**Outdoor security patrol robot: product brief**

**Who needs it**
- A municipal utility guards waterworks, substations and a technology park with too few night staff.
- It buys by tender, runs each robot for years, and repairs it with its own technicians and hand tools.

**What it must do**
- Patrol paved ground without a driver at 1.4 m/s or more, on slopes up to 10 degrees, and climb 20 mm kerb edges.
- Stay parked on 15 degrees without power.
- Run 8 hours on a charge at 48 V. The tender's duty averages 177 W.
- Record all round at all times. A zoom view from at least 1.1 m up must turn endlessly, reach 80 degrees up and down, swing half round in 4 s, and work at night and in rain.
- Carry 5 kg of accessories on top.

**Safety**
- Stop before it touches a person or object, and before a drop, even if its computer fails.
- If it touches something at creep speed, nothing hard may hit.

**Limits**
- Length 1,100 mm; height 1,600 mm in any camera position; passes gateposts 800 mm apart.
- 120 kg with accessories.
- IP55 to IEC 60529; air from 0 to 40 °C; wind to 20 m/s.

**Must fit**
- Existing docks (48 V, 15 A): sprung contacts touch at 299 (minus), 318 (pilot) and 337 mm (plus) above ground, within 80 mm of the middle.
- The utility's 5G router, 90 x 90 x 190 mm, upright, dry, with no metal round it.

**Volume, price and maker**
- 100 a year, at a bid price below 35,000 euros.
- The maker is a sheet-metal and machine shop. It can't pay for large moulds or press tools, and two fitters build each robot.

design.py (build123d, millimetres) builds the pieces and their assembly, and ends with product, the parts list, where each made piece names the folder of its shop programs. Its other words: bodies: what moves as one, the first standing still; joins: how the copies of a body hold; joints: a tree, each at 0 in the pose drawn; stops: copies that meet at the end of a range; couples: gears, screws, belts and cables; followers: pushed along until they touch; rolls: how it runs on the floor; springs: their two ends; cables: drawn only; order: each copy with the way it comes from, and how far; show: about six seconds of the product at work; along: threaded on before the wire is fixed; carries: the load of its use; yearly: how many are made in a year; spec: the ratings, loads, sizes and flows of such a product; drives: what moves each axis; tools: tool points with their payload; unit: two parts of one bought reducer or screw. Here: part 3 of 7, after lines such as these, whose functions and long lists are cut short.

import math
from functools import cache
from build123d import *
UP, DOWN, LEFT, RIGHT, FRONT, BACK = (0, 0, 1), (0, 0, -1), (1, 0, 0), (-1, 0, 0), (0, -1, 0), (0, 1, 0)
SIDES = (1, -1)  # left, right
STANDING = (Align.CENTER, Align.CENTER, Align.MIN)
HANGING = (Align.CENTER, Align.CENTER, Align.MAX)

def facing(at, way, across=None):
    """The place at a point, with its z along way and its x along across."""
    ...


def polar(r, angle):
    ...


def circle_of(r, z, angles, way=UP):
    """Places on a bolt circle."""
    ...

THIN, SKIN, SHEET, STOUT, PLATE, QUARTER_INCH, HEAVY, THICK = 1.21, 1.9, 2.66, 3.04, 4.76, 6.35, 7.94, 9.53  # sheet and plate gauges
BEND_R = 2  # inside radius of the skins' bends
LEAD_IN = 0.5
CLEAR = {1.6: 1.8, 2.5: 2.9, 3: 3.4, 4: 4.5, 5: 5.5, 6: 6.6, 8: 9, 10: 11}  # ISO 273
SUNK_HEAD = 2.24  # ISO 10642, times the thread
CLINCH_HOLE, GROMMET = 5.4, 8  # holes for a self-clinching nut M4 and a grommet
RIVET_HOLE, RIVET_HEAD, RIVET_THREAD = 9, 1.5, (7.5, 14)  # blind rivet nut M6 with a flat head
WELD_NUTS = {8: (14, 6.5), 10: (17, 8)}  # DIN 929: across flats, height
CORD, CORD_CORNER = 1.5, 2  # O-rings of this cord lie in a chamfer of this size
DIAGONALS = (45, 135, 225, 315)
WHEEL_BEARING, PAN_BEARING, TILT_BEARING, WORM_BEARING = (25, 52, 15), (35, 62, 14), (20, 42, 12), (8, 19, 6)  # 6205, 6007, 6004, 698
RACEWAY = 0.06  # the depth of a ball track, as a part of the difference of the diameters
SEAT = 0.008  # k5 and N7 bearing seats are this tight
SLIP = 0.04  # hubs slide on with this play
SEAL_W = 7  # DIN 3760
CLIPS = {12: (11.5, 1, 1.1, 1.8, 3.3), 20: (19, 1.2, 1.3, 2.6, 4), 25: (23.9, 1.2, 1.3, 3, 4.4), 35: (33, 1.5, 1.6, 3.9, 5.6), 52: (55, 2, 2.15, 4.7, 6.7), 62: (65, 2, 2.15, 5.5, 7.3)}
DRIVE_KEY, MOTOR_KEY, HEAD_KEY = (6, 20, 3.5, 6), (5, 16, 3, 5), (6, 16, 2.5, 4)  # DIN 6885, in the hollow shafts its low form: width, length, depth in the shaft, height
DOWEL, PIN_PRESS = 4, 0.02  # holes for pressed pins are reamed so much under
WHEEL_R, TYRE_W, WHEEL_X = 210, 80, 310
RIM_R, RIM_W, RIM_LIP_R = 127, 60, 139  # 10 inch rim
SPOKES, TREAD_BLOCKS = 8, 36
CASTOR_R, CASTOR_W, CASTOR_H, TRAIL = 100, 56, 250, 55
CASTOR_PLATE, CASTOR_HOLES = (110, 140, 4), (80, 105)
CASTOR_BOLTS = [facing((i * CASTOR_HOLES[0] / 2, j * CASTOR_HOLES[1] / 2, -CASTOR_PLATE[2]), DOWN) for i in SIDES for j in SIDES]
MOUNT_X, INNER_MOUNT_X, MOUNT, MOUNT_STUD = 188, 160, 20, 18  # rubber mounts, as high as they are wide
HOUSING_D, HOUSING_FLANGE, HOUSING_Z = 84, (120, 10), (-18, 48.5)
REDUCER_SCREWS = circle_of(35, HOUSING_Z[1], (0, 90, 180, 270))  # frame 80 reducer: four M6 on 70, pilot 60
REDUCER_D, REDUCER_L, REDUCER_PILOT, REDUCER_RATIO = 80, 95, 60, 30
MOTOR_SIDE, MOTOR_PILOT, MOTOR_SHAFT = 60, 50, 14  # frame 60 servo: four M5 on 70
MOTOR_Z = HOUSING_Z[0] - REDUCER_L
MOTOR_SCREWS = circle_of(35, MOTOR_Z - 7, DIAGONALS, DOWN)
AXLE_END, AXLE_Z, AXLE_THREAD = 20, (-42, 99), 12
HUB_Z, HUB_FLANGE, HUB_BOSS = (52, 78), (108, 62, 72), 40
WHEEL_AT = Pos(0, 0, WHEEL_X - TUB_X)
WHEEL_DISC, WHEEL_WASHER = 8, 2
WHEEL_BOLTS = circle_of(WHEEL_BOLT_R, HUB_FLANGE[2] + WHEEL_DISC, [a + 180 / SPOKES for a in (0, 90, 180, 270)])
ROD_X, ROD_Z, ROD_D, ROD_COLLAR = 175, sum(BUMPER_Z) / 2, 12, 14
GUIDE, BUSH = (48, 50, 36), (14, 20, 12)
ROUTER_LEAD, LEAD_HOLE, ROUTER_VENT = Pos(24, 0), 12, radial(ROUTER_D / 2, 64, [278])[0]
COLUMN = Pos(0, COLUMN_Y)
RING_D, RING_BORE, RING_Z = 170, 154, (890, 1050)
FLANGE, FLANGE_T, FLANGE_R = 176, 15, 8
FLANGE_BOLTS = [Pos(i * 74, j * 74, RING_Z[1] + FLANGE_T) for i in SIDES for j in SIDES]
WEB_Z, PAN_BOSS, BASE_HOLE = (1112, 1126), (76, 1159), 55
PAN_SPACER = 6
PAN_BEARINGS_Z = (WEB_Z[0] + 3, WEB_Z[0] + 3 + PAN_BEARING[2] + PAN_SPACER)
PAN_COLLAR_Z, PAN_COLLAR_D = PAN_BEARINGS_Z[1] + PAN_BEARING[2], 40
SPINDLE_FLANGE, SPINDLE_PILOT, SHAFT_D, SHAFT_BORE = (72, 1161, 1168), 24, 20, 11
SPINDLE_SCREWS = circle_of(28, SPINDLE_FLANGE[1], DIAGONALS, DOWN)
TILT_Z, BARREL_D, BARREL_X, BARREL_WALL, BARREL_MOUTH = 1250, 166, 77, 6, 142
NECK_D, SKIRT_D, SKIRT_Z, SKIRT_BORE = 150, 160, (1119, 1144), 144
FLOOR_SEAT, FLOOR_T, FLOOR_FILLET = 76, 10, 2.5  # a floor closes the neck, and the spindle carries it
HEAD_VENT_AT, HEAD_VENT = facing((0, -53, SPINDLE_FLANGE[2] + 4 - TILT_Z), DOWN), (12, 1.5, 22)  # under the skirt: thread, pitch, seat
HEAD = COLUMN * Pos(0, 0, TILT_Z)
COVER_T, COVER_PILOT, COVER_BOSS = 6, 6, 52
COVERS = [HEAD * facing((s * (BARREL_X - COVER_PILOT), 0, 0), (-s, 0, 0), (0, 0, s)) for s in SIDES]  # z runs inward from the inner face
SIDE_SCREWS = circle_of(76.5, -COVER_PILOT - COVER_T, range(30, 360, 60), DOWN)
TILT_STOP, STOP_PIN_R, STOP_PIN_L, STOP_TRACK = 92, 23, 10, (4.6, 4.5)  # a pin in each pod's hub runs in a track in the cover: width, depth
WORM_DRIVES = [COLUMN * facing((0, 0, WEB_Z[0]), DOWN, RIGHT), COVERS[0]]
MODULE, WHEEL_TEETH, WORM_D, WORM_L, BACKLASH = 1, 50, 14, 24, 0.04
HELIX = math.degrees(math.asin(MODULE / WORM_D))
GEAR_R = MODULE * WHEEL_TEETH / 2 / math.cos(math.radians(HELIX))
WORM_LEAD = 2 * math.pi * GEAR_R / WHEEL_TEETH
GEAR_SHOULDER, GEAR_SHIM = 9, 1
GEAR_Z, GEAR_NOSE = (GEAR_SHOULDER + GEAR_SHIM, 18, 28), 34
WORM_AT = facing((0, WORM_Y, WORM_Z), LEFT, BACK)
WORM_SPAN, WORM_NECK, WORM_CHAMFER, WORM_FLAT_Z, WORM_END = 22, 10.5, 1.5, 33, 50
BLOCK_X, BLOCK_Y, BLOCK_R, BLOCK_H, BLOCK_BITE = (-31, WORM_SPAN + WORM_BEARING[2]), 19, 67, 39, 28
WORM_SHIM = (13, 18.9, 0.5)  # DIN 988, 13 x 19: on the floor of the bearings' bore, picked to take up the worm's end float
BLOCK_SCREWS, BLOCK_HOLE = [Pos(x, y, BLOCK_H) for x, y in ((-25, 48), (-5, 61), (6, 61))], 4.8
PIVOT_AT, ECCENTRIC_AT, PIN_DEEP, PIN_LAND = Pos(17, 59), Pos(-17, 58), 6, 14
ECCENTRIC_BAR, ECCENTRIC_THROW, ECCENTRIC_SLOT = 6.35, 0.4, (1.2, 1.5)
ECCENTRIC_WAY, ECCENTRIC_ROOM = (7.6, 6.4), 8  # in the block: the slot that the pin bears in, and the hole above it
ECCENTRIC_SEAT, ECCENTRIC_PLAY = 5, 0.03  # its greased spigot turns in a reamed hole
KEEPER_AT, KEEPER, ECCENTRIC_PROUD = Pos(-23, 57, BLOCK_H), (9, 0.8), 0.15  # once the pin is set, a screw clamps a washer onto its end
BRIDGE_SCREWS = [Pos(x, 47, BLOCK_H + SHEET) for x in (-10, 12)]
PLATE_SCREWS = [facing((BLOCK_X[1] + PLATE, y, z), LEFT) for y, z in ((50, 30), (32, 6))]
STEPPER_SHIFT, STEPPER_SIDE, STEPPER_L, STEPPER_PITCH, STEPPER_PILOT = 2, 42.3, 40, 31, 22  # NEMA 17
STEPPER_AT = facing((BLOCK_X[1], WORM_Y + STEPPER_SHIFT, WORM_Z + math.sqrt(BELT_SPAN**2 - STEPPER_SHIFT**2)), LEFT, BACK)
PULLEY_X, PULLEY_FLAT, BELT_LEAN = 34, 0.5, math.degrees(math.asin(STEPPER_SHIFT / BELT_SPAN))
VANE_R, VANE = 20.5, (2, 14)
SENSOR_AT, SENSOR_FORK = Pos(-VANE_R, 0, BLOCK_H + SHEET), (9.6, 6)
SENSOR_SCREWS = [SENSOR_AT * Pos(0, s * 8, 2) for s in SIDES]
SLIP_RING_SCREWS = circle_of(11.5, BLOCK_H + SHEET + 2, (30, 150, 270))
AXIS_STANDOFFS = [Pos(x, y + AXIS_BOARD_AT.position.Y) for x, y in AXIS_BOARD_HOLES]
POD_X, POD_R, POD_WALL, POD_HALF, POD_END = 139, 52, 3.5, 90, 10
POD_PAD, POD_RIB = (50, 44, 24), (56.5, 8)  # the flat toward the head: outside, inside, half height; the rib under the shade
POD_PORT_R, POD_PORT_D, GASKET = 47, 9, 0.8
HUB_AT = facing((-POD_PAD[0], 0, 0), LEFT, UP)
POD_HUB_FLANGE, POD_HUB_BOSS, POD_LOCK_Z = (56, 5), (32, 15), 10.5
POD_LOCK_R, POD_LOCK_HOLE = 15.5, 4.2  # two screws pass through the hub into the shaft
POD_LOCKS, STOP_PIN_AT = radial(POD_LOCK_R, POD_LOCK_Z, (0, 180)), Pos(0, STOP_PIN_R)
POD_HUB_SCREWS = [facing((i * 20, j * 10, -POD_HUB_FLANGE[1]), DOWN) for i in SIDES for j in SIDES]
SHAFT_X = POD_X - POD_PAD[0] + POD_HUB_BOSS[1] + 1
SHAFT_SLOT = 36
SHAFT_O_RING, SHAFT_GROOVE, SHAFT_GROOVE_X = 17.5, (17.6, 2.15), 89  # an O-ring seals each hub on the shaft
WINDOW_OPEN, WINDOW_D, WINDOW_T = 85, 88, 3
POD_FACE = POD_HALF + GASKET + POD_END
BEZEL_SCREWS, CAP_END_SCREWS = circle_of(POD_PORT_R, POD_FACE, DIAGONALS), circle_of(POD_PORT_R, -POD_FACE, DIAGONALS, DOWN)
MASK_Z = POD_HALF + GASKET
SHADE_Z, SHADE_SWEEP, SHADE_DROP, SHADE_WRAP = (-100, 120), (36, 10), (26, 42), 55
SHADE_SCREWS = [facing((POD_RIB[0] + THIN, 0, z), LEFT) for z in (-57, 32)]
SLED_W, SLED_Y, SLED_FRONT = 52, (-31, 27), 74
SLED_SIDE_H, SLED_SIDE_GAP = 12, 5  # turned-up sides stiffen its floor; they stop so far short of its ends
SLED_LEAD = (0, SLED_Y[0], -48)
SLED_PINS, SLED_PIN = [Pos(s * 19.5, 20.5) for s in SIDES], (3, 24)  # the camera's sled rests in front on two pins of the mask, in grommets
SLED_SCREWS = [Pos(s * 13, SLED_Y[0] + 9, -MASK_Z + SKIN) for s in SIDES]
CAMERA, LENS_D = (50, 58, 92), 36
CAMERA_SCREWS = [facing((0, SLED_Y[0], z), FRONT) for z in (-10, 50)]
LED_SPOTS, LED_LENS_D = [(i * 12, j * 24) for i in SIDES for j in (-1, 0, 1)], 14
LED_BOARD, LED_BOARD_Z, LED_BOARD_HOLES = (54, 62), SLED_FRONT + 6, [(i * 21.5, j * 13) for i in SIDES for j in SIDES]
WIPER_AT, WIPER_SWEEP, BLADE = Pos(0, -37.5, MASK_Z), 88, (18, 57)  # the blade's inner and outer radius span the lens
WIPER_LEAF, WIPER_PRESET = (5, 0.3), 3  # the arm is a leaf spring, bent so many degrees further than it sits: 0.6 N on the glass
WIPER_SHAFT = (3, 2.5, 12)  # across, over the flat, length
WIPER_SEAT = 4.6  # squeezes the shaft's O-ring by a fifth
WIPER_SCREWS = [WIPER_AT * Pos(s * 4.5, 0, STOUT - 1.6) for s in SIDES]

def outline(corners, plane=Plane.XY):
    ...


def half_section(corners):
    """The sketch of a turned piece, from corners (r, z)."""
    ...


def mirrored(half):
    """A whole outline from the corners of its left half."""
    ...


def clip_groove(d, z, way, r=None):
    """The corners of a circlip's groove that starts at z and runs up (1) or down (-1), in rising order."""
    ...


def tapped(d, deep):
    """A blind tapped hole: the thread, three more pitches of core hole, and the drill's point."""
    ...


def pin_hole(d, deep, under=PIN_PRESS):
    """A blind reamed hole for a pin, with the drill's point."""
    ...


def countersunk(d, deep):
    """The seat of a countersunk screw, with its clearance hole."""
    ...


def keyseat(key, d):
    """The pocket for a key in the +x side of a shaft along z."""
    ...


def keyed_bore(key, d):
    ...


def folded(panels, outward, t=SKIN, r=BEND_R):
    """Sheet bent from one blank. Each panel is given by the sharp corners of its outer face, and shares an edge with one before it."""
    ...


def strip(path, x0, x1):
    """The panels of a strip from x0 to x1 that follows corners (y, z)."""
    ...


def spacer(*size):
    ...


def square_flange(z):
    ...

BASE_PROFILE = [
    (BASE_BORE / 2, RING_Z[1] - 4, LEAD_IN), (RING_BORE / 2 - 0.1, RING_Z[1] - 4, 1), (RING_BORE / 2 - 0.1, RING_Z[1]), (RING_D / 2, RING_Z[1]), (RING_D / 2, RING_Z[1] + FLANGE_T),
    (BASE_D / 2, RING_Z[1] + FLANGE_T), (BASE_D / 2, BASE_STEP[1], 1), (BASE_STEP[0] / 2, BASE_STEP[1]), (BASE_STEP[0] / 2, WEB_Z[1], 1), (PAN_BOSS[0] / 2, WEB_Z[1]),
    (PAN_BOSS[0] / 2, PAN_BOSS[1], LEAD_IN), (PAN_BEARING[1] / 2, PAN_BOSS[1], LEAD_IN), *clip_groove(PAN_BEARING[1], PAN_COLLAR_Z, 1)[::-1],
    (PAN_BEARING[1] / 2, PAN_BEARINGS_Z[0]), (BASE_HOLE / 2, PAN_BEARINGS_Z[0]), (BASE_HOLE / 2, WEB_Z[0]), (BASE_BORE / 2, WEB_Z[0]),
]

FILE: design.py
def make_pan_base():
    drive = COLUMN.inverse() * WORM_DRIVES[0]
    with BuildPart() as base:
        revolve(half_section(BASE_PROFILE), Axis.Z)
        extrude(square_flange(RING_Z[1]), amount=FLANGE_T)
        with Locations(*FLANGE_BOLTS):
            Hole(CLEAR[6] / 2)
        for d, places in ((4, BLOCK_SCREWS), (3, AXIS_STANDOFFS)):
            with Locations(*[drive * Pos(at.position.X, at.position.Y) for at in places]):
                add(tapped(d, 7), mode=Mode.SUBTRACT)
        with Locations(drive * PIVOT_AT):
            add(pin_hole(DOWEL, PIN_DEEP), mode=Mode.SUBTRACT)
        with Locations(drive * ECCENTRIC_AT):
            add(pin_hole(ECCENTRIC_SEAT, PIN_DEEP, 0), mode=Mode.SUBTRACT)
    return base.part


def make_spindle_spacer():
    return spacer(PAN_BEARING, PAN_SPACER, False)


def make_base_spacer():
    return spacer(PAN_BEARING, PAN_SPACER, True)


SPINDLE_SEAT, GEAR_SEAT, SPINDLE_END = (PAN_BEARING[0] + SEAT) / 2, (SHAFT_D - SLIP) / 2, WEB_Z[0] - GEAR_Z[2] - 3.5
PAN_GEAR_SEAT, GEAR_KEY_Z = (SHAFT_D + SEAT) / 2, (GEAR_Z[0] + GEAR_Z[2]) / 2
SPINDLE_PROFILE = [
    (SHAFT_BORE / 2, SPINDLE_END, LEAD_IN), (PAN_GEAR_SEAT, SPINDLE_END, LEAD_IN), *clip_groove(SHAFT_D, WEB_Z[0] - GEAR_Z[2], -1, PAN_GEAR_SEAT), (PAN_GEAR_SEAT, WEB_Z[0] - GEAR_SHOULDER),
    (SPINDLE_SEAT, WEB_Z[0] - GEAR_SHOULDER, 1), *clip_groove(PAN_BEARING[0], PAN_BEARINGS_Z[0], -1, SPINDLE_SEAT), (SPINDLE_SEAT, PAN_COLLAR_Z), (PAN_COLLAR_D / 2, PAN_COLLAR_Z, 1),
    (PAN_COLLAR_D / 2, SPINDLE_FLANGE[1]), (SPINDLE_FLANGE[0] / 2, SPINDLE_FLANGE[1], LEAD_IN), (SPINDLE_FLANGE[0] / 2, SPINDLE_FLANGE[2], LEAD_IN),
    ((SPINDLE_PILOT - SLIP) / 2, SPINDLE_FLANGE[2]), ((SPINDLE_PILOT - SLIP) / 2, SPINDLE_FLANGE[2] + 5, LEAD_IN), (SHAFT_BORE / 2, SPINDLE_FLANGE[2] + 5, LEAD_IN),
]


def make_pan_spindle():
    with BuildPart() as spindle:
        revolve(half_section(SPINDLE_PROFILE), Axis.Z)
        with Locations(Pos(0, 0, WEB_Z[0] - GEAR_KEY_Z) * Rot(0, 0, 180)):
            add(keyseat(HEAD_KEY, SHAFT_D), mode=Mode.SUBTRACT)
        with Locations(*SPINDLE_SCREWS):
            add(countersunk(5, 10), mode=Mode.SUBTRACT)
    return spindle.part


SKIRT_LOW, FLOOR_LOW, MOUTH_DEEP = SKIRT_Z[0] - TILT_Z, SPINDLE_FLANGE[2] - TILT_Z, 12
HEAD_SCREW_HOLES = [HEAD.inverse() * cover * at * Pos(0, 0, -COVER_T) for cover in COVERS for at in SIDE_SCREWS]


@cache
def head_outside():
    """The barrel round the tilt axis, on a neck with a rain skirt."""
    skirt = SKIRT_Z[1] - TILT_Z
    with BuildPart() as shape:
        Cylinder(BARREL_D / 2, 2 * BARREL_X, rotation=(0, 90, 0))
        revolve(half_section([(0, SKIRT_LOW), (SKIRT_D / 2, SKIRT_LOW), (SKIRT_D / 2, skirt), (NECK_D / 2, skirt + 6), (NECK_D / 2, 0), (0, 0)]), Axis.Z)
    return shape.part


@cache
def head_room():
    """The rooms inside the head, as cast: a floor parts the closed barrel from the open skirt, and takes the spindle."""
    inner, mouth, end = BARREL_D / 2 - BARREL_WALL, BARREL_MOUTH / 2 - 2, BARREL_X - MOUTH_DEEP
    with BuildPart() as room:
        revolve(outline(mirrored([(BARREL_X + 25, 0), (BARREL_X + 25, mouth), (end, mouth), (end - 8, inner)])), Axis.X)
        with Locations((0, 0, SKIRT_LOW - 25)):
            Cylinder(NECK_D / 2 - BARREL_WALL, -SKIRT_LOW + 10, align=STANDING)
        with Locations((0, 0, FLOOR_LOW + 2)):
            Cylinder(NECK_D / 2, FLOOR_T - 2, align=STANDING, mode=Mode.SUBTRACT)
        with Locations((0, 0, FLOOR_LOW - 2)):
            Cylinder(FLOOR_SEAT / 2 - 1, 5, align=STANDING, mode=Mode.SUBTRACT)
        fillet(room.edges().filter_by(GeomType.CIRCLE).filter_by(lambda edge: edge.bounding_box().size.Z < 0.01).filter_by_position(Axis.Z, FLOOR_LOW + 1, FLOOR_LOW + FLOOR_T + 1), FLOOR_FILLET)
    return room.part


def make_head_housing():
    with BuildPart() as housing:
        add(head_outside())
        add(head_room(), mode=Mode.SUBTRACT)
        with Locations(*[facing((s * BARREL_X, 0, 0), (s, 0, 0)) for s in SIDES]):
            CounterSinkHole(BARREL_MOUTH / 2, BARREL_MOUTH / 2 + CORD_CORNER, COVER_PILOT + 1, 90)
        with Locations((0, 0, SKIRT_LOW)):
            Hole(SKIRT_BORE / 2, 10)
        with Locations((0, 0, FLOOR_LOW)):
            Cylinder(FLOOR_SEAT / 2, 5, align=HANGING, mode=Mode.SUBTRACT)
        with Locations(facing((0, 0, FLOOR_LOW), DOWN)):
            CounterSinkHole(SPINDLE_PILOT / 2, SPINDLE_PILOT / 2 + CORD_CORNER, 2 * FLOOR_T, 90)
        with Locations(HEAD_VENT_AT):
            Cylinder(HEAD_VENT[2] / 2, 3, align=STANDING, mode=Mode.SUBTRACT)
            Hole(HEAD_VENT[0] / 2, FLOOR_T)
        with Locations(*[Pos(0, 0, -TILT_Z) * at for at in SPINDLE_SCREWS]):
            Hole(5 / 2, 3 * FLOOR_T)
        with Locations(*HEAD_SCREW_HOLES):
            add(tapped(4, 8), mode=Mode.SUBTRACT)
    return housing.part


COVER_FACE, TILT_SEAL_D, TILT_SEAT_Z = -COVER_PILOT - COVER_T, 35, GEAR_SHOULDER - TILT_BEARING[2]
TILT_BORE = TILT_BEARING[1] / 2 - SEAT
TILT_SEAL_Z, ANVIL_WAY = COVER_FACE + LEAD_IN, 30  # the seal goes in from outside, under the pod's hub; until then a sleeve reaches the bearing's inner ring
COVER_PROFILE = [
    (TILT_SEAL_D / 2, COVER_FACE, 1), (BARREL_D / 2, COVER_FACE, 1), (BARREL_D / 2, -COVER_PILOT), (BARREL_MOUTH / 2 - 0.05, -COVER_PILOT), (BARREL_MOUTH / 2 - 0.05, 0, 1), (COVER_BOSS / 2, 0),
    (COVER_BOSS / 2, GEAR_SHOULDER, LEAD_IN), (TILT_BORE, GEAR_SHOULDER, LEAD_IN), (TILT_BORE, TILT_SEAT_Z), (ANVIL_WAY / 2, TILT_SEAT_Z),
    (ANVIL_WAY / 2, TILT_SEAL_Z + SEAL_W), (TILT_SEAL_D / 2, TILT_SEAL_Z + SEAL_W),
]
TRACK_HALF = TILT_STOP - math.degrees((STOP_TRACK[0] - DOWEL) / 2 / STOP_PIN_R)


def make_side_cover():
    with BuildPart() as cover:
        revolve(half_section(COVER_PROFILE), Axis.Z)
        with Locations(*SIDE_SCREWS):
            add(countersunk(4, COVER_T), mode=Mode.SUBTRACT)
        for d, places in ((4, BLOCK_SCREWS), (3, AXIS_STANDOFFS)):
            with Locations(*[Pos(at.position.X, at.position.Y) for at in places]):
                add(tapped(d, 7), mode=Mode.SUBTRACT)
        with Locations(PIVOT_AT):
            add(pin_hole(DOWEL, PIN_DEEP), mode=Mode.SUBTRACT)
        with Locations(ECCENTRIC_AT):
            add(pin_hole(ECCENTRIC_SEAT, PIN_DEEP, 0), mode=Mode.SUBTRACT)
        with BuildSketch(Plane.XY.offset(COVER_FACE)):  # its ends stop the tilt
            with BuildLine(mode=Mode.PRIVATE):
                track = CenterArc((0, 0), STOP_PIN_R, 180 - TRACK_HALF, 2 * TRACK_HALF)
            SlotArc(track, STOP_TRACK[0])
        extrude(amount=STOP_TRACK[1], mode=Mode.SUBTRACT)
    return cover.part


TILT_INNER, TILT_SEAT, TILT_BAR = BARREL_X - COVER_PILOT, (SHAFT_D + SEAT) / 2, 23.812  # 15/16 inch bar
TILT_SHOULDERS = (GEAR_SHOULDER - TILT_INNER, TILT_INNER - GEAR_Z[2])


def shaft_groove(middle):
    low, high = middle - SHAFT_GROOVE[1] / 2, middle + SHAFT_GROOVE[1] / 2
    return [(GEAR_SEAT, low), (SHAFT_GROOVE[0] / 2, low), (SHAFT_GROOVE[0] / 2, high), (GEAR_SEAT, high)]


TILT_PROFILE = [  # the right bearing slides on, so that its cover comes off by hand
    (SHAFT_BORE / 2, -SHAFT_X, LEAD_IN), (GEAR_SEAT, -SHAFT_X, LEAD_IN), *shaft_groove(-SHAFT_GROOVE_X), (GEAR_SEAT, TILT_SHOULDERS[0]), (TILT_BAR / 2, TILT_SHOULDERS[0], LEAD_IN),
    (TILT_BAR / 2, TILT_SHOULDERS[1], LEAD_IN), (TILT_SEAT, TILT_SHOULDERS[1]), (TILT_SEAT, BARREL_X + COVER_T - 1), (GEAR_SEAT, BARREL_X + COVER_T), *shaft_groove(SHAFT_GROOVE_X),
    (GEAR_SEAT, SHAFT_X, LEAD_IN), (SHAFT_BORE / 2, SHAFT_X, LEAD_IN),
]
TILT_SHAFT_AT, TILT_LOCK_Z, TILT_SLOT_Z = HEAD * facing((0, 0, 0), LEFT, UP), POD_X - POD_PAD[0] + POD_LOCK_Z, -20


def make_tilt_shaft():
    with BuildPart() as shaft:
        revolve(half_section(TILT_PROFILE), Axis.Z)
        with Locations((0, 0, TILT_INNER - GEAR_KEY_Z)):
            add(keyseat(HEAD_KEY, SHAFT_D), mode=Mode.SUBTRACT)
        with Locations(*[facing((0, 0, s * TILT_LOCK_Z), BACK) for s in SIDES]):
            Hole(4 / 2, SHAFT_D)
        with BuildSketch(Plane.XZ):  # the cables come in from the front, and never swing toward the stepper
            with Locations((0, TILT_SLOT_Z)):
                SlotOverall(SHAFT_SLOT, SHAFT_BORE - 1, rotation=90)
        extrude(amount=-SHAFT_D, mode=Mode.SUBTRACT)
    return shaft.part


# ======== Worm drive ========

PRESSURE = math.radians(20)
GEAR_R_IN = SHAFT_D / 2 + 0.01  # a close sliding fit on the k5 seats of spindle and tilt shaft
GEAR_PROFILE = [(GEAR_R_IN, GEAR_Z[0], LEAD_IN), (GEAR_NOSE / 2, GEAR_Z[0]), (GEAR_NOSE / 2, GEAR_Z[1]), (GEAR_R + MODULE, GEAR_Z[1]), (GEAR_R + MODULE, GEAR_Z[2]), (GEAR_R_IN, GEAR_Z[2], LEAD_IN)]
GEAR_BORE = [(0, GEAR_Z[0]), (GEAR_R_IN + LEAD_IN, GEAR_Z[0]), (GEAR_R_IN, GEAR_Z[0] + LEAD_IN), (GEAR_R_IN, GEAR_Z[2] - LEAD_IN), (GEAR_R_IN + LEAD_IN, GEAR_Z[2]), (0, GEAR_Z[2])]
VANE_AT = Pos(-VANE_R, 0, GEAR_Z[2] - 5)


def gear_outline():
    """Involute teeth, with a gap toward the worm."""
    base, root = GEAR_R * math.cos(PRESSURE), GEAR_R - 1.25 * MODULE
    involute = lambda angle: math.tan(angle) - angle
    half = lambda r: math.degrees(math.pi / 2 / WHEEL_TEETH - BACKLASH / 2 / GEAR_R + involute(PRESSURE) - involute(math.acos(base / r)))
    radii, step = (root, GEAR_R, GEAR_R + MODULE), 360 / WHEEL_TEETH
    with BuildSketch() as gear:
        with BuildLine():
            for k in range(WHEEL_TEETH):
                middle = 90 + (k + 0.5) * step
                rise, fall = ([polar(r, middle + s * half(r)) for r in radii] for s in (-1, 1))
                ThreePointArc(*rise)
                Line(rise[2], fall[2])
                ThreePointArc(*fall[::-1])
                Line(fall[0], polar(root, middle + step - half(root)))
        make_face()
    return gear.sketch


def make_worm_wheel():
    """Hobbed straight through, then run in and greased with its worm, which beds a throat into it"""
    face = GEAR_Z[2] - GEAR_Z[1]
    twist = math.degrees(face * math.tan(math.radians(HELIX)) / GEAR_R)
    with BuildPart() as wheel:
        add(Solid.extrude_linear_with_rotation(Pos(0, 0, GEAR_Z[1]) * Rot(0, 0, -twist / 2) * gear_outline().face(), (0, 0, GEAR_Z[1]), (0, 0, face), twist))
        with Locations((0, 0, GEAR_Z[0])):
            Cylinder(GEAR_NOSE / 2, GEAR_Z[1] - GEAR_Z[0], align=STANDING)
        revolve(half_section(GEAR_BORE), Axis.Z, mode=Mode.SUBTRACT)
        extrude(keyed_bore(HEAD_KEY, SHAFT_D), amount=GEAR_Z[2], mode=Mode.SUBTRACT)
        with Locations(VANE_AT):
            Hole((VANE[0] - PIN_PRESS) / 2)
    return wheel.part


WORM_JOURNAL, WORM_TIP, WORM_ROOT = (WORM_BEARING[0] + SEAT) / 2, WORM_D / 2 + MODULE, WORM_D / 2 - 1.25 * MODULE
WORM_BORE = WORM_BEARING[1]  # H7: both outer rings slide in, and the motor plate holds them against the shim
WORM_BORE_DEEP = 2 * BLOCK_X[1] + WORM_SHIM[2]
WORM_PROFILE = [
    (0, -BLOCK_X[1]), (WORM_JOURNAL, -BLOCK_X[1], LEAD_IN), (WORM_JOURNAL, -WORM_SPAN), (WORM_NECK / 2, -WORM_SPAN), (WORM_NECK / 2, -WORM_L / 2, 0.8), (WORM_TIP, -WORM_L / 2, WORM_CHAMFER),
    (WORM_TIP, WORM_L / 2, WORM_CHAMFER), (WORM_NECK / 2, WORM_L / 2, 0.8), (WORM_NECK / 2, WORM_SPAN), (WORM_JOURNAL, WORM_SPAN), (WORM_JOURNAL, WORM_END, LEAD_IN), (0, WORM_END),
]


def worm_gap(r):
    """The width of the worm's groove at a radius."""
    return WORM_LEAD / 2 + 2 * (r - WORM_D / 2) * math.tan(PRESSURE)

def make_worm():
    turns = math.ceil(WORM_L / 2 / WORM_LEAD) + 1
    groove = half_section([(r, s * worm_gap(r) / 2) for r, s in ((WORM_ROOT, -1), (WORM_TIP + 0.3, -1), (WORM_TIP + 0.3, 1), (WORM_ROOT, 1))])
    with BuildPart() as one_turn:
        sweep(groove, Edge.make_helix(WORM_LEAD, WORM_LEAD, WORM_D / 2), is_frenet=True)
    with BuildPart() as worm:
        revolve(half_section(WORM_PROFILE), Axis.Z)
        for k in range(-turns, turns):
            with Locations((0, 0, k * WORM_LEAD)):
                add(one_turn.part, mode=Mode.SUBTRACT)
        with Locations((WORM_BEARING[0] / 2 - PULLEY_FLAT, 0, WORM_FLAT_Z)):
            Box(WORM_D, WORM_D, WORM_END, align=(Align.MIN, Align.CENTER, Align.MIN), mode=Mode.SUBTRACT)
    return worm.part


def block_outline():
    with BuildSketch() as shape:
        with Locations((BLOCK_X[0], BLOCK_Y)):
            Rectangle(BLOCK_X[1] - BLOCK_X[0], BLOCK_R, align=(Align.MIN, Align.MIN))
        Circle(BLOCK_R, mode=Mode.INTERSECT)
        Circle(BLOCK_BITE, mode=Mode.SUBTRACT)
    return shape.sketch


ECCENTRIC_BODY, ECCENTRIC_TOP = ECCENTRIC_AT * Pos(ECCENTRIC_THROW), BLOCK_H + ECCENTRIC_PROUD
ECCENTRIC_PROFILE = [(0, 0), (ECCENTRIC_BAR / 2, 0), (ECCENTRIC_BAR / 2, ECCENTRIC_TOP, 0.3), (0, ECCENTRIC_TOP)]
ECCENTRIC_D = ECCENTRIC_SEAT - ECCENTRIC_PLAY
ECCENTRIC_SPIGOT = [(0, -PIN_DEEP), (ECCENTRIC_D / 2, -PIN_DEEP, 0.3), (ECCENTRIC_D / 2, 0), (0, 0)]


def make_eccentric_pin():
    """Its spigot turns freely in the seat, by a screwdriver."""
    with BuildPart() as spigot:
        revolve(half_section(ECCENTRIC_SPIGOT), Axis.Z)
    with BuildPart() as pin:
        revolve(half_section(ECCENTRIC_PROFILE), Axis.Z)
        with Locations((-ECCENTRIC_THROW, 0)):
            add(spigot.part)
        with Locations((0, 0, ECCENTRIC_TOP)):
            Box(2 * ECCENTRIC_BAR, *ECCENTRIC_SLOT, align=HANGING, mode=Mode.SUBTRACT)
    return pin.part


def make_worm_block():
    with BuildPart() as block:
        extrude(block_outline(), amount=BLOCK_H)
        with Locations(WORM_AT * Pos(0, 0, BLOCK_X[1])):
            CounterSinkHole(WORM_BORE / 2, WORM_BORE / 2 + LEAD_IN, WORM_BORE_DEEP, 90)
            Hole(WORM_TIP)
        with Locations(*BLOCK_SCREWS):
            Hole(BLOCK_HOLE / 2)
        with Locations(PIVOT_AT):
            Hole(DOWEL / 2)
        with BuildSketch():
            with Locations(ECCENTRIC_BODY):
                SlotOverall(*ECCENTRIC_WAY)
        extrude(amount=PIN_LAND, mode=Mode.SUBTRACT)
        for at, d in ((PIVOT_AT, BLOCK_HOLE), (ECCENTRIC_BODY, ECCENTRIC_ROOM)):
            with Locations(at * Pos(0, 0, PIN_LAND)):
                Cylinder(d / 2, BLOCK_H, align=STANDING, mode=Mode.SUBTRACT)
        with Locations(KEEPER_AT, *[at * Pos(0, 0, -SHEET) for at in BRIDGE_SCREWS]):
            add(tapped(3, 7), mode=Mode.SUBTRACT)
        with Locations(*[at * Pos(0, 0, -PLATE) for at in PLATE_SCREWS]):
            add(tapped(4, 9), mode=Mode.SUBTRACT)
    return block.part


def make_motor_plate():
    """It carries the stepper and keeps the worm's bearing in. Slots let the belt be tightened."""
    _, y, z = STEPPER_AT.position
    with BuildPart() as plate:
        with BuildSketch(Plane.YZ.offset(BLOCK_X[1])) as shape:
            with Locations((y, 0.5)):
                Rectangle(STEPPER_SIDE + 2, z + STEPPER_SIDE / 2 + 1, align=(Align.CENTER, Align.MIN))
            fillet(shape.vertices(), 3)
            with Locations((y, z)):
                SlotCenterToCenter(1.5, STEPPER_PILOT + 0.4, rotation=90, mode=Mode.SUBTRACT)
                with GridLocations(STEPPER_PITCH, STEPPER_PITCH, 2, 2):
                    SlotCenterToCenter(1.5, CLEAR[3], rotation=90, mode=Mode.SUBTRACT)
        extrude(amount=PLATE)
        with Locations(WORM_AT):
            Hole(15 / 2)
        with Locations(*PLATE_SCREWS):
            Hole(CLEAR[4] / 2)
    return plate.part


def bridge(corners, slip_ring):
    with BuildPart() as plate:
        with BuildSketch(Plane.XY.offset(BLOCK_H)) as shape:
            add(outline(corners))
            fillet(shape.vertices(), 2)
            with Locations((-VANE_R, 0)):
                Rectangle(SENSOR_FORK[0] + 0.4, SENSOR_FORK[1] + 0.4, mode=Mode.SUBTRACT)
        extrude(amount=SHEET)
        with Locations(*BRIDGE_SCREWS):
            Hole(CLEAR[3] / 2)
        with Locations(*SENSOR_SCREWS, *SLIP_RING_SCREWS * slip_ring):
            Hole(2.5 / 2)
        if slip_ring:
            Hole(SHAFT_BORE / 2 + 1)
    return plate.part


def make_pan_bridge():
    """It holds the zero sensor and the slip ring over the wheel."""
    return bridge([(-29, -16), (17, -16), (17, 52), (-15, 52), (-15, 42), (-29, 42)], True)


def make_tilt_bridge():
    return bridge([(-29, -14), (-12.8, -14), (-12.8, 18), (17, 18), (17, 52), (-15, 52), (-15, 42), (-29, 42)], False)


# ======== Pods ========

def pod_section():
    """An extrusion: a round tube with a flat toward the head, a rib for the shade and four screw bosses."""
    with BuildSketch() as section:
        Circle(POD_R)
        Rectangle(POD_PAD[0], 2 * POD_PAD[2], align=(Align.MAX, Align.CENTER))
        Rectangle(POD_RIB[0], 2 * POD_RIB[1], align=(Align.MIN, Align.CENTER))
        Circle(POD_RIB[0] - 0.01, mode=Mode.INTERSECT)
        with Locations((-POD_PAD[0], 0)):
            Rectangle(POD_R, 2 * POD_R, align=(Align.MAX, Align.CENTER), mode=Mode.SUBTRACT)
        with BuildSketch(mode=Mode.SUBTRACT) as room:
            Circle(POD_R - POD_WALL)
            with Locations((-POD_PAD[1], 0)):
                Rectangle(POD_R, 2 * POD_R, align=(Align.MAX, Align.CENTER), mode=Mode.SUBTRACT)
            with PolarLocations(POD_PORT_R, 4, 45):
                Circle(POD_PORT_D / 2, mode=Mode.SUBTRACT)
            fillet([v for v in room.vertices() if abs(v.Y) > POD_PAD[2]], 1.5)
    return section.sketch


def make_pod_tube():
    with BuildPart() as tube:
        extrude(pod_section(), amount=POD_HALF, both=True)
        with Locations(facing(HUB_AT.position, RIGHT)):
            CounterSinkHole(POD_HUB_BOSS[0] / 2, POD_HUB_BOSS[0] / 2 + CORD_CORNER, 20, 90)
        with Locations(*[HUB_AT * at for at in POD_HUB_SCREWS]):
            Hole(4 / 2, 20)
        with Locations(*SHADE_SCREWS):
            Hole(3 / 2, 20)
        with Locations(*circle_of(POD_PORT_R, POD_HALF, DIAGONALS), *circle_of(POD_PORT_R, -POD_HALF, DIAGONALS, DOWN)):
            add(tapped(3, 8), mode=Mode.SUBTRACT)
    return tube.part


POD_HUB_PROFILE = [
    (SHAFT_D / 2, -POD_HUB_FLANGE[1], 1), (POD_HUB_FLANGE[0] / 2, -POD_HUB_FLANGE[1], LEAD_IN), (POD_HUB_FLANGE[0] / 2, 0), (POD_HUB_BOSS[0] / 2 - 0.05, 0),
    (POD_HUB_BOSS[0] / 2 - 0.05, POD_HUB_BOSS[1], LEAD_IN), (SHAFT_D / 2, POD_HUB_BOSS[1], LEAD_IN),
]
POD_FLAT_Z = POD_LOCK_Z - 4


def make_pod_hub():
    with BuildPart() as hub:
        revolve(half_section(POD_HUB_PROFILE), Axis.Z)
        with Locations(*POD_HUB_SCREWS):
            add(countersunk(4, POD_HUB_FLANGE[1]), mode=Mode.SUBTRACT)
        with Locations(*[(s * (POD_LOCK_R + 2), 0, POD_FLAT_Z) for s in SIDES]):
            Box(4, *POD_HUB_BOSS, align=STANDING, mode=Mode.SUBTRACT)
        with Locations(*POD_LOCKS):
            Hole(POD_LOCK_HOLE / 2, SHAFT_D / 2)
        with Locations(STOP_PIN_AT):
            Hole((DOWEL - PIN_PRESS) / 2, POD_HUB_FLANGE[1])
    return hub.part


def make_pod_gasket():
    with BuildPart() as seal:
        with BuildSketch():
            Circle(POD_R - 0.5)
            Circle(POD_PORT_R - 5, mode=Mode.SUBTRACT)
            with PolarLocations(POD_PORT_R, 4, 45):
                Circle(CLEAR[3] / 2, mode=Mode.SUBTRACT)
            with Locations((0, WIPER_AT.position.Y), (0, -WIPER_AT.position.Y)):  # room for the wiper's motor
                Rectangle(14, 12, mode=Mode.SUBTRACT)
        extrude(amount=1)
    return seal.part


WINDOW_Z = MASK_Z + STOUT
BEZEL_PROFILE = [(WINDOW_D / 2 + 0.2, MASK_Z), (POD_R, MASK_Z), (POD_R, POD_FACE, 1), (WINDOW_OPEN / 2, POD_FACE, 1), (WINDOW_OPEN / 2, WINDOW_Z + WINDOW_T), (WINDOW_D / 2 + 0.2, WINDOW_Z + WINDOW_T)]
POD_CAP_PROFILE = [(0, -POD_FACE), (POD_R, -POD_FACE, 1.5), (POD_R, -MASK_Z), (0, -MASK_Z)]


def make_pod_bezel():
    with BuildPart() as bezel:
        revolve(half_section(BEZEL_PROFILE), Axis.Z)
        with Locations(*BEZEL_SCREWS):
            add(countersunk(3, POD_END), mode=Mode.SUBTRACT)
    return bezel.part


def make_pod_cap():
    with BuildPart() as cap:
        revolve(half_section(POD_CAP_PROFILE), Axis.Z)
        with Locations(*CAP_END_SCREWS):
            add(countersunk(3, POD_END), mode=Mode.SUBTRACT)
        with Locations(*[at * Pos(0, 0, -SKIN) for at in SLED_SCREWS]):
            add(tapped(3, 5.5), mode=Mode.SUBTRACT)
    return cap.part


def make_camera_mask():
    with BuildPart() as mask:
        with Locations((0, 0, MASK_Z)):
            Cylinder(WINDOW_D / 2, STOUT, align=STANDING)
            Hole(LENS_D / 2 + 0.5)
        with Locations(WIPER_AT):
            Hole(WIPER_SEAT / 2)
        with Locations(*WIPER_SCREWS):
            Hole(CLEAR[1.6] / 2)
            Cylinder(3.4 / 2, STOUT, align=STANDING, mode=Mode.SUBTRACT)
        with Locations(*[at * Pos(0, 0, WINDOW_Z) for at in SLED_PINS]):
            Hole((SLED_PIN[0] - PIN_PRESS) / 2, STOUT)
    return mask.part


def make_illuminator_mask():
    with BuildPart() as mask:
        with BuildSketch(Plane.XY.offset(MASK_Z + WINDOW_T)):
            Circle(WINDOW_D / 2)
            with Locations(*LED_SPOTS):
                Circle(LED_LENS_D / 2 + 0.1, mode=Mode.SUBTRACT)
        extrude(amount=STOUT)
    return mask.part


def make_pod_sled():
    low, high = SLED_Y
    rear, floor, front = strip([(high, -MASK_Z), (low, -MASK_Z), (low, SLED_FRONT), (high, SLED_FRONT)], -SLED_W / 2, SLED_W / 2)
    side_x, top, start, end = SLED_W / 2 + BEND_R + SKIN, low + SLED_SIDE_H, SLED_SIDE_GAP - MASK_Z, SLED_FRONT - SLED_SIDE_GAP
    left, right = ([(s * side_x, y, z) for y, z in ((low, start), (low, end), (top, end), (top, start))] for s in SIDES)
    with BuildPart() as sled:
        add(folded([[*floor[:2], *left[:2], *floor[2:], *right[1::-1]], rear, front, left, right], FRONT))
        with Locations(*SLED_SCREWS, *CAMERA_SCREWS, *[Pos(x, y, SLED_FRONT) for x, y in LED_BOARD_HOLES]):
            Hole(CLEAR[3] / 2, SKIN)
        with Locations((0, 0, SLED_FRONT)):
            Hole(LENS_D / 2 + 0.5, SKIN)
        with Locations(facing(SLED_LEAD, FRONT), *[at * Pos(0, 0, SLED_FRONT) for at in SLED_PINS]):
            Hole(GROMMET / 2, SKIN)
    return sled.part


def make_left_sunshade():
    """It lies over the pod and down its outer side; its front edge sweeps back from the top."""
    (back, tip), (drop, tuck), (sweep_round, sweep_flat) = SHADE_Z, SHADE_DROP, SHADE_SWEEP
    x, side = POD_RIB[0] + THIN, tip - sweep_round
    knee = [(x, -drop, side - sweep_flat), (x, -drop, back)]
    with BuildSketch(Plane.XY.offset(side - sweep_round / 9)) as quadrant:
        Circle(x + 4)
        Circle(x - 5, mode=Mode.SUBTRACT)
        Rectangle(2 * x, 2 * x, rotation=-100, align=(Align.MIN, Align.MIN), mode=Mode.INTERSECT)
    with BuildPart() as shade:
        revolve(half_section([(POD_RIB[0], back), (x, back), (x, tip), (POD_RIB[0], tip)]), Axis.Z, 90 + SHADE_WRAP)
        add(Solid.extrude_linear_with_rotation(quadrant.sketch.face(), (0, 0, side - sweep_round / 9), (0, 0, sweep_round * 11 / 9), 110), mode=Mode.SUBTRACT)
        add(folded([[(x, 0, back), (x, 0, side), *knee], [*knee, (x - 10, -tuck, back), (x - 10, -tuck, side - sweep_flat)]], LEFT, THIN))
        with Locations(*SHADE_SCREWS):
            Hole(CLEAR[3] / 2, 2 * THIN)
    return shade.part


def make_right_sunshade():
    with BuildPart() as shade:
        add(mirror(make_left_sunshade(), Plane.YZ, mode=Mode.PRIVATE))
    return shade.part


GLASS_Z = STOUT + WINDOW_T  # the wiper's heights are measured from the mask's back
WIPER_Z, SADDLE_Z = GLASS_Z + 1.5, GLASS_Z + 4.5  # the hub's underside, and the top of the blade's saddle
WIPER_HUB_R, WIPER_HUB_L, WIPER_SET_AT = 4.2, 13.5, facing((0, WIPER_SHAFT[0] / 2 - WIPER_SHAFT[1] - 3, WIPER_Z + PLATE / 2), FRONT)
BLADE_MIDDLE, LEAF_TOP = sum(BLADE) / 2, WIPER_Z + PLATE + WIPER_LEAF[1]
ARM_SCREWS = [Pos(5.5, 0, LEAF_TOP), Pos(10.5, 0, LEAF_TOP), Pos(BLADE_MIDDLE, 0, SADDLE_Z + WIPER_LEAF[1])]


def make_wiper_hub():
    with BuildPart() as hub:
        with BuildSketch(Plane.XY.offset(WIPER_Z)):
            Circle(WIPER_HUB_R)
            with Locations((WIPER_HUB_L / 2 - 1, 0)):
                SlotOverall(WIPER_HUB_L + 2, WIPER_LEAF[0] + 1)
            Circle(WIPER_SHAFT[0] / 2 + 0.05, mode=Mode.SUBTRACT)
        extrude(amount=PLATE)
        with Locations(WIPER_SET_AT):
            Hole(2.5 / 2, 4)
        with Locations(*ARM_SCREWS[:2]):
            Hole(1.6 / 2, 2 * PLATE)
    return hub.part


def make_wiper_arm():
    """A leaf spring from the hub down to the middle of the blade."""
    (wide, thick), low = WIPER_LEAF, ARM_SCREWS[2].position.Z
    path = [(2.5, LEAF_TOP), (WIPER_HUB_L + 0.5, LEAF_TOP), (BLADE_MIDDLE - 4.5, low), (BLADE_MIDDLE + 3, low)]
    panels = [[(a[0], -wide / 2, a[1]), (a[0], wide / 2, a[1]), (b[0], wide / 2, b[1]), (b[0], -wide / 2, b[1])] for a, b in zip(path, path[1:])]
    with BuildPart() as arm:
        add(folded(panels, UP, thick, 4))
        with Locations(*ARM_SCREWS):
            Hole(CLEAR[1.6] / 2, 1)
    return arm.part


# ======== Bought: fasteners, bearings and seals ========

CAP_HEAD = {1.6: 3, 3: 5.5, 4: 7, 5: 8.5, 6: 10, 8: 13, 10: 16}
BUTTON_HEAD = {2.5: 4.7, 3: 5.7, 3.9: 7.4, 4: 7.6, 6: 10.5}
ACROSS_FLATS = {3: 5.5, 4: 7, 6: 10, 10: 16, 12: 18, 16: 19, 18: 24, 20: 24, 22: 26}


def hexagon(across, z0, z1):
    with BuildPart() as prism:
        with BuildSketch(Plane.XY.offset(z0)):
            RegularPolygon(across / 2, 6, major_radius=False)
        extrude(amount=z1 - z0)
    return prism.part


@cache
def standard_screw(standard, d, length):
    tip = [(0, -length), (d / 2, -length, d / 10)]
    if standard == "ISO4762":
        head, top = [(d / 2, 0), (CAP_HEAD[d] / 2, 0), (CAP_HEAD[d] / 2, d, d / 10)], d
    elif standard == "ISO10642":
        head, top = [(d / 2, (1 - SUNK_HEAD) * d / 2), (SUNK_HEAD * d / 2, 0)], 0
    elif standard in ("ISO7380", "TAPPING"):
        r, top = BUTTON_HEAD[d] / 2, d * (0.83 if standard == "TAPPING" else 0.55)
        head = [(d / 2, 0), (r, 0), (r, 0.15 * top), (0.85 * r, 0.55 * top), (0.45 * r, top)]
    else:
        head, top = [(d / 2, 0)], 0
    with BuildPart() as part:
        revolve(half_section([*tip, *head, (0, top)]), Axis.Z)
        if standard == "ISO4017":
            add(hexagon(ACROSS_FLATS[d], 0, 0.64 * d))
        else:
            add(hexagon(d * (0.75 if standard == "ISO4762" else 0.55), top - 0.4 * d, top), mode=Mode.SUBTRACT)
    return part.part


@cache
def nut(d, high):
    with BuildPart() as part:
        add(hexagon(ACROSS_FLATS[d], 0, high))
        Hole(d / 2)
    return part.part


@cache
def sleeve(bore, outer, z0, z1):
    with BuildPart() as part:
        revolve(half_section([(bore / 2, z0), (outer / 2, z0), (outer / 2, z1), (bore / 2, z1)]), Axis.Z)
    return part.part


def make_rivet_nut():
    """As it is sold, before its neck is folded"""
    (neck, end), r = RIVET_THREAD, RIVET_HOLE / 2
    with BuildPart() as part:
        revolve(half_section([(3, -end), (r, -end, 0.4), (r, 0), (6.5, 0), (6.5, RIVET_HEAD), (3.6, RIVET_HEAD), (3.6, -neck), (3, -neck)]), Axis.Z)
    return part.part


def weld_nut(d):
    with BuildPart() as part:
        add(hexagon(WELD_NUTS[d][0], 0, WELD_NUTS[d][1]))
        Hole(d / 2)
    return part.part


def pad(length, width, thick):
    with BuildPart() as part:
        Box(length, width, thick, align=STANDING)
    return part.part


def make_clinch_nut():
    with BuildPart() as part:
        revolve(half_section([(2, -0.9), (CLINCH_HOLE / 2, -0.9), (CLINCH_HOLE / 2, 0), (3.95, 0), (3.95, 2), (2, 2)]), Axis.Z)
    return part.part


@cache
def standoff(high):
    with BuildPart() as part:
        add(hexagon(5.5, 0, high))
        Cylinder(3 / 2, 6, align=HANGING)
        with Locations((0, 0, high)):
            Hole(3 / 2, min(6, high - 1))
    return part.part


@cache
def key(size, d):
    """A parallel key as it lies in the +x side of a shaft."""
    with BuildPart() as part:
        add(keyseat(size, d))
    return part.part


@cache
def circlip(d):
    """It thins toward its two lugs; the sizes over 50 sit in a bore."""
    groove, thick, _, wide, lug = CLIPS[d]
    r, way = groove / 2, -1 if d > 50 else 1
    with BuildPart() as clip:
        with BuildSketch():
            Circle(max(r, r + way * lug))
            Circle(min(r, r + way * lug), mode=Mode.SUBTRACT)
            with BuildSketch(mode=Mode.INTERSECT):
                Circle(2 * r if way < 0 else 0.5 * r)
                with Locations((0, way * 0.2 * wide)):
                    Circle(r + way * 0.8 * wide, mode=Mode.ADD if way > 0 else Mode.SUBTRACT)
                Rectangle(3 * lug, 2 * r, align=(Align.CENTER, Align.MAX))
            Rectangle(lug, 2 * r, align=(Align.CENTER, Align.MAX), mode=Mode.SUBTRACT)
            with Locations(*[(s * lug, -math.sqrt((r + way * lug / 2) ** 2 - lug**2)) for s in SIDES]):
                Circle(lug / 5, mode=Mode.SUBTRACT)
        extrude(amount=thick)
    return clip.part


@cache
def inner_ring(bearing):
    bore, outer, wide = bearing
    large = (bore + 0.32 * (outer - bore)) / 2
    with BuildPart() as ring:
        revolve(half_section([(bore / 2, 0, 0.3), (large, 0), (large, wide), (bore / 2, wide, 0.3)]), Axis.Z)
        with Locations((0, 0, wide / 2)):
            Torus(large + 0.1, RACEWAY * (outer - bore) + 0.1, mode=Mode.SUBTRACT)
    return ring.part


@cache
def outer_ring(bearing):
    """With the balls, which run in the inner ring's track, and both seals, which lie a little under its faces."""
    bore, outer, wide = bearing
    small, lip = (bore + 0.32 * (outer - bore)) / 2 + 0.1, (outer - 0.25 * (outer - bore)) / 2
    with BuildPart() as ring:
        revolve(half_section([(small, 0.3), (lip, 0.3), (lip, 0), (outer / 2, 0, 0.3), (outer / 2, wide, 0.3), (lip, wide), (lip, wide - 0.3), (small, wide - 0.3)]), Axis.Z)
        with Locations((0, 0, wide / 2)):
            Torus(small, RACEWAY * (outer - bore))
    return ring.part


@cache
def lip_seal(shaft, outer):
    r, h = shaft / 2, (outer - shaft) / 2
    case = [(0.93, 0), (1, 0.1), (1, 0.9), (0.93, 1), (0.76, 1), (0.72, 0.28)]
    lip = [(0.3, 0.28), (0.36, 0.88), (0.23, 0.95), (0, 0.72), (0.2, 0.28), (0.22, 0)]
    with BuildPart() as seal:
        revolve(half_section([(r + a * h, b * SEAL_W) for a, b in case] + [(r + a * SEAL_W, b * SEAL_W) for a, b in lip]), Axis.Z)
    return seal.part


@cache
def o_ring(bore, cord):
    with BuildPart() as ring:
        Torus((bore + cord) / 2, cord / 2)
    return ring.part


def make_guide_bush():
    with BuildPart() as bush:
        revolve(half_section([(ROD_D / 2, 1), (BUSH[1] / 2, 1), (BUSH[1] / 2, 0), (BUSH[0] / 2, 0), (BUSH[0] / 2, 1 - BUSH[2], 0.4), (ROD_D / 2, 1 - BUSH[2])]), Axis.Z)
    return bush.part


def make_grommet(panel, bore):
    r, lip = GROMMET / 2, GROMMET / 2 + 1.5
    with BuildPart() as grommet:
        revolve(half_section([(bore / 2, 1.4), (lip, 1.4, 0.6), (lip, 0), (r, 0), (r, -panel), (lip, -panel), (lip, -panel - 1.4, 0.6), (bore / 2, -panel - 1.4)]), Axis.Z)
    return grommet.part


def make_cable_gland():
    with BuildPart() as gland:
        add([sleeve(5.5, LEAD_HOLE, -8, 0), hexagon(15, 0, 4), sleeve(5.5, 13, 4, 7), hexagon(15, 7, 15), sleeve(5.5, 12, 15, 19)])
        Hole(5.5 / 2, 20)
    return gland.part


def make_rubber_mount():
    with BuildPart() as mount:
        Cylinder(MOUNT / 2, MOUNT, align=STANDING)
        Cylinder(6 / 2, MOUNT_STUD, align=HANGING)
        with Locations((0, 0, MOUNT)):
            Hole(6 / 2, 6)
    return mount.part


# ======== Bought: wheels and castors ========

def make_tyre():
    w, bead = TYRE_W / 2, RIM_W / 2
    flank = [(RIM_LIP_R, bead), (150, w - 4), (170, w), (192, w - 4), (204, w - 17)]
    with BuildPart() as tyre:
        with BuildSketch(Plane.XZ):
            with BuildLine():
                Spline(*flank, (WHEEL_R, 0), *[(r, -z) for r, z in flank[::-1]])
                Polyline((RIM_LIP_R, -bead), (RIM_R, -bead), (RIM_R, bead), (RIM_LIP_R, bead))
            make_face()
            with Locations((165, 0)):  # the air
                Ellipse(34, w - 9, mode=Mode.SUBTRACT)
            with Locations(*[(WHEEL_R - 2, s * 11) for s in SIDES]):
                Rectangle(8, 3.5, mode=Mode.SUBTRACT)
        revolve(axis=Axis.Z)
        with BuildPart(mode=Mode.SUBTRACT):
            with PolarLocations(WHEEL_R - 5, TREAD_BLOCKS):
                with Locations(*[Pos(0, 0, s * 28) * Rot(0, -s * 33, 0) * Rot(s * 20, 0, 0) for s in SIDES]):
                    Box(12, 4, 30)
    return tyre.part


RIM_FACE, RIM_DISC_Z = RIM_W / 2 + 4, HUB_FLANGE[2] - WHEEL_AT.position.Z


def spokes(widths, z):
    """The spokes' outline, from (radius, width) along each."""
    with BuildSketch(Plane.XY.offset(z)) as star:
        with PolarLocations(0, SPOKES):
            Polygon(*[(r, -w / 2) for r, w in widths], *[(r, w / 2) for r, w in widths[::-1]], align=None)
    return star.sketch


def make_wheel_rim():
    bed = [(RIM_R - 5, RIM_FACE), (RIM_LIP_R, RIM_FACE), (RIM_LIP_R, RIM_W / 2), (RIM_R, RIM_W / 2)]
    with BuildPart() as rim:
        revolve(half_section(bed + [(r, -z) for r, z in bed[::-1]]), Axis.Z)
        revolve(half_section([(HUB_BOSS / 2, RIM_DISC_Z), (60, RIM_DISC_Z), (RIM_R - 4, 4), (RIM_R - 4, 8), (60, RIM_DISC_Z + WHEEL_DISC), (25, RIM_DISC_Z + WHEEL_DISC), (25, RIM_FACE), (HUB_BOSS / 2, RIM_FACE)]), Axis.Z)
        extrude(spokes([(23, 6), (RIM_R - 3, 9)], RIM_FACE), amount=-10)
        with Locations(*WHEEL_BOLTS):
            Hole(CLEAR[10] / 2)
    return rim.part


def make_wheel_trim():
    """The wheel's clip-on trim: a ring, spokes and a cap over the axle nut."""
    with BuildPart() as trim:
        revolve(half_section([(RIM_R - 5, RIM_FACE), (RIM_LIP_R - 1, RIM_FACE), (RIM_LIP_R - 1, RIM_FACE + 3, 1), (RIM_R - 5, RIM_FACE + 3, 1)]), Axis.Z)
        extrude(spokes([(23, 7), (62, 9), (104, 22), (RIM_R, 17)], RIM_FACE), amount=2.5)
        revolve(half_section([(0, RIM_FACE + 8), (HUB_BOSS / 2, RIM_FACE + 8), (HUB_BOSS / 2, RIM_FACE), (28, RIM_FACE), (28, RIM_FACE + 10, 2), (0, RIM_FACE + 10)]), Axis.Z)
    return trim.part


CASTOR_AXLE = facing((0, TRAIL, CASTOR_R - CASTOR_H), LEFT)
FORK_Z, FORK_W, FORK_T, RACE_D, CASTOR_HUB_R = -18, 64, 4, 80, 56


def make_castor_plate():
    with BuildPart() as plate:
        with BuildSketch():
            RectangleRounded(*CASTOR_PLATE[:2], 10)
        extrude(amount=-CASTOR_PLATE[2])
        with Locations(*CASTOR_BOLTS):
            Hole(CLEAR[10] / 2)
        low = FORK_Z - FORK_T - 0.1
        revolve(half_section([(0, -1), (RACE_D / 2 - 6, -1), (RACE_D / 2 - 2, -10.9), (7, -10.9), (7, low), (11, low), (9, low - 3), (0, low - 3)]), Axis.Z)  # upper race and king pin
    return plate.part


def make_castor_fork():
    axle = CASTOR_R - CASTOR_H
    with BuildPart() as fork:
        with BuildSketch(Plane.XZ):
            with Locations((0, FORK_Z - CASTOR_H)):
                RectangleRounded(FORK_W + 2 * FORK_T, 2 * CASTOR_H, 10)
                RectangleRounded(FORK_W, 2 * (CASTOR_H - FORK_T), 6, mode=Mode.SUBTRACT)
        extrude(amount=CASTOR_R, both=True)
        leg = [(-RACE_D / 2 + 4, 0), (RACE_D / 2 - 4, 0), (RACE_D / 2 + 2, FORK_Z - 20), (TRAIL + 20, axle), (TRAIL + 20, axle - 18, 10), (TRAIL - 16, axle - 18, 10), (-RACE_D / 2 + 4, FORK_Z - 12)]
        extrude(outline(leg, Plane.YZ), amount=FORK_W, both=True, mode=Mode.INTERSECT)
        add(sleeve(14, RACE_D - 8, FORK_Z, -11))
        Hole(14.2 / 2, 2 * CASTOR_R)
        with Locations(CASTOR_AXLE):
            Cylinder(12 / 2, FORK_W + 2)
            for s in SIDES:
                add(hexagon(18, s * (FORK_W / 2 + FORK_T), s * (FORK_W / 2 + FORK_T + 8)))
    return fork.part


def make_castor_hub():
    half = [(6.1, FORK_W / 2 - 0.2), (15, FORK_W / 2 - 0.2), (17, 6), (CASTOR_HUB_R - 14, 6), (CASTOR_HUB_R - 8, 22), (CASTOR_HUB_R, 22)]
    with BuildPart() as hub:
        revolve(half_section(half + [(r, -z) for r, z in half[::-1]]), Axis.Z)
    return hub.part


def make_castor_tyre():
    with BuildPart() as tyre:
        with BuildSketch(Plane.XZ):
            with Locations((CASTOR_R, 0)):
                RectangleRounded(CASTOR_R - CASTOR_HUB_R + 12, CASTOR_W, CASTOR_W / 2 - 5, align=(Align.MAX, Align.CENTER))
                with GridLocations(0, 11, 1, 3):
                    Rectangle(6, 2.5, mode=Mode.SUBTRACT)
            Rectangle(2 * CASTOR_HUB_R, 2 * CASTOR_W, mode=Mode.SUBTRACT)
        revolve(axis=Axis.Z)
    return tyre.part


# ======== Bought: motors and reducers ========

def motor_block(z, length, relief=0):
    with BuildPart() as block:
        with BuildSketch(Plane.XY.offset(z)):
            Rectangle(MOTOR_SIDE, MOTOR_SIDE)
            Circle(REDUCER_D / 2, mode=Mode.INTERSECT)
            if relief:
                with PolarLocations(39, 4, 45):
                    Circle(relief, mode=Mode.SUBTRACT)
        extrude(amount=-length)
    return block.part


def make_reducer_case():
    face = HOUSING_Z[0]
    with BuildPart() as case:
        revolve(half_section([(0, face + 3), (REDUCER_PILOT / 2 - 0.01, face + 3, LEAD_IN), (REDUCER_PILOT / 2 - 0.01, face), (REDUCER_D / 2, face, 1), (REDUCER_D / 2, face - 70, 1), (0, face - 70)]), Axis.Z)
        add(motor_block(face - 70, REDUCER_L - 70))
        room = [(0, 4), (20.1, 4), (20.1, -28), (32, -28), (32, -60), (13.1, -60), (13.1, 3.5 - REDUCER_L), (MOTOR_PILOT / 2, 3.5 - REDUCER_L), (MOTOR_PILOT / 2, -REDUCER_L), (0, -REDUCER_L)]
        revolve(half_section([(r, face + z) for r, z in room]), Axis.Z, mode=Mode.SUBTRACT)
        with Locations(*[(at.position.X, at.position.Y, face) for at in REDUCER_SCREWS]):
            Hole(6 / 2, 16)
        with Locations(*[(at.position.X, at.position.Y, MOTOR_Z) for at in MOTOR_SCREWS]):
            Hole(5 / 2, 12)
    return case.part


def make_reducer_output():
    face = HOUSING_Z[0]
    with BuildPart() as carrier:
        revolve(half_section([(0, face + 3), (20, face + 3), (20, face - 28.1), (31, face - 28.1), (31, face - 44), (0, face - 44)]), Axis.Z)
        extrude(keyed_bore(DRIVE_KEY, AXLE_END), amount=AXLE_Z[0] - 1, mode=Mode.SUBTRACT)
    return carrier.part
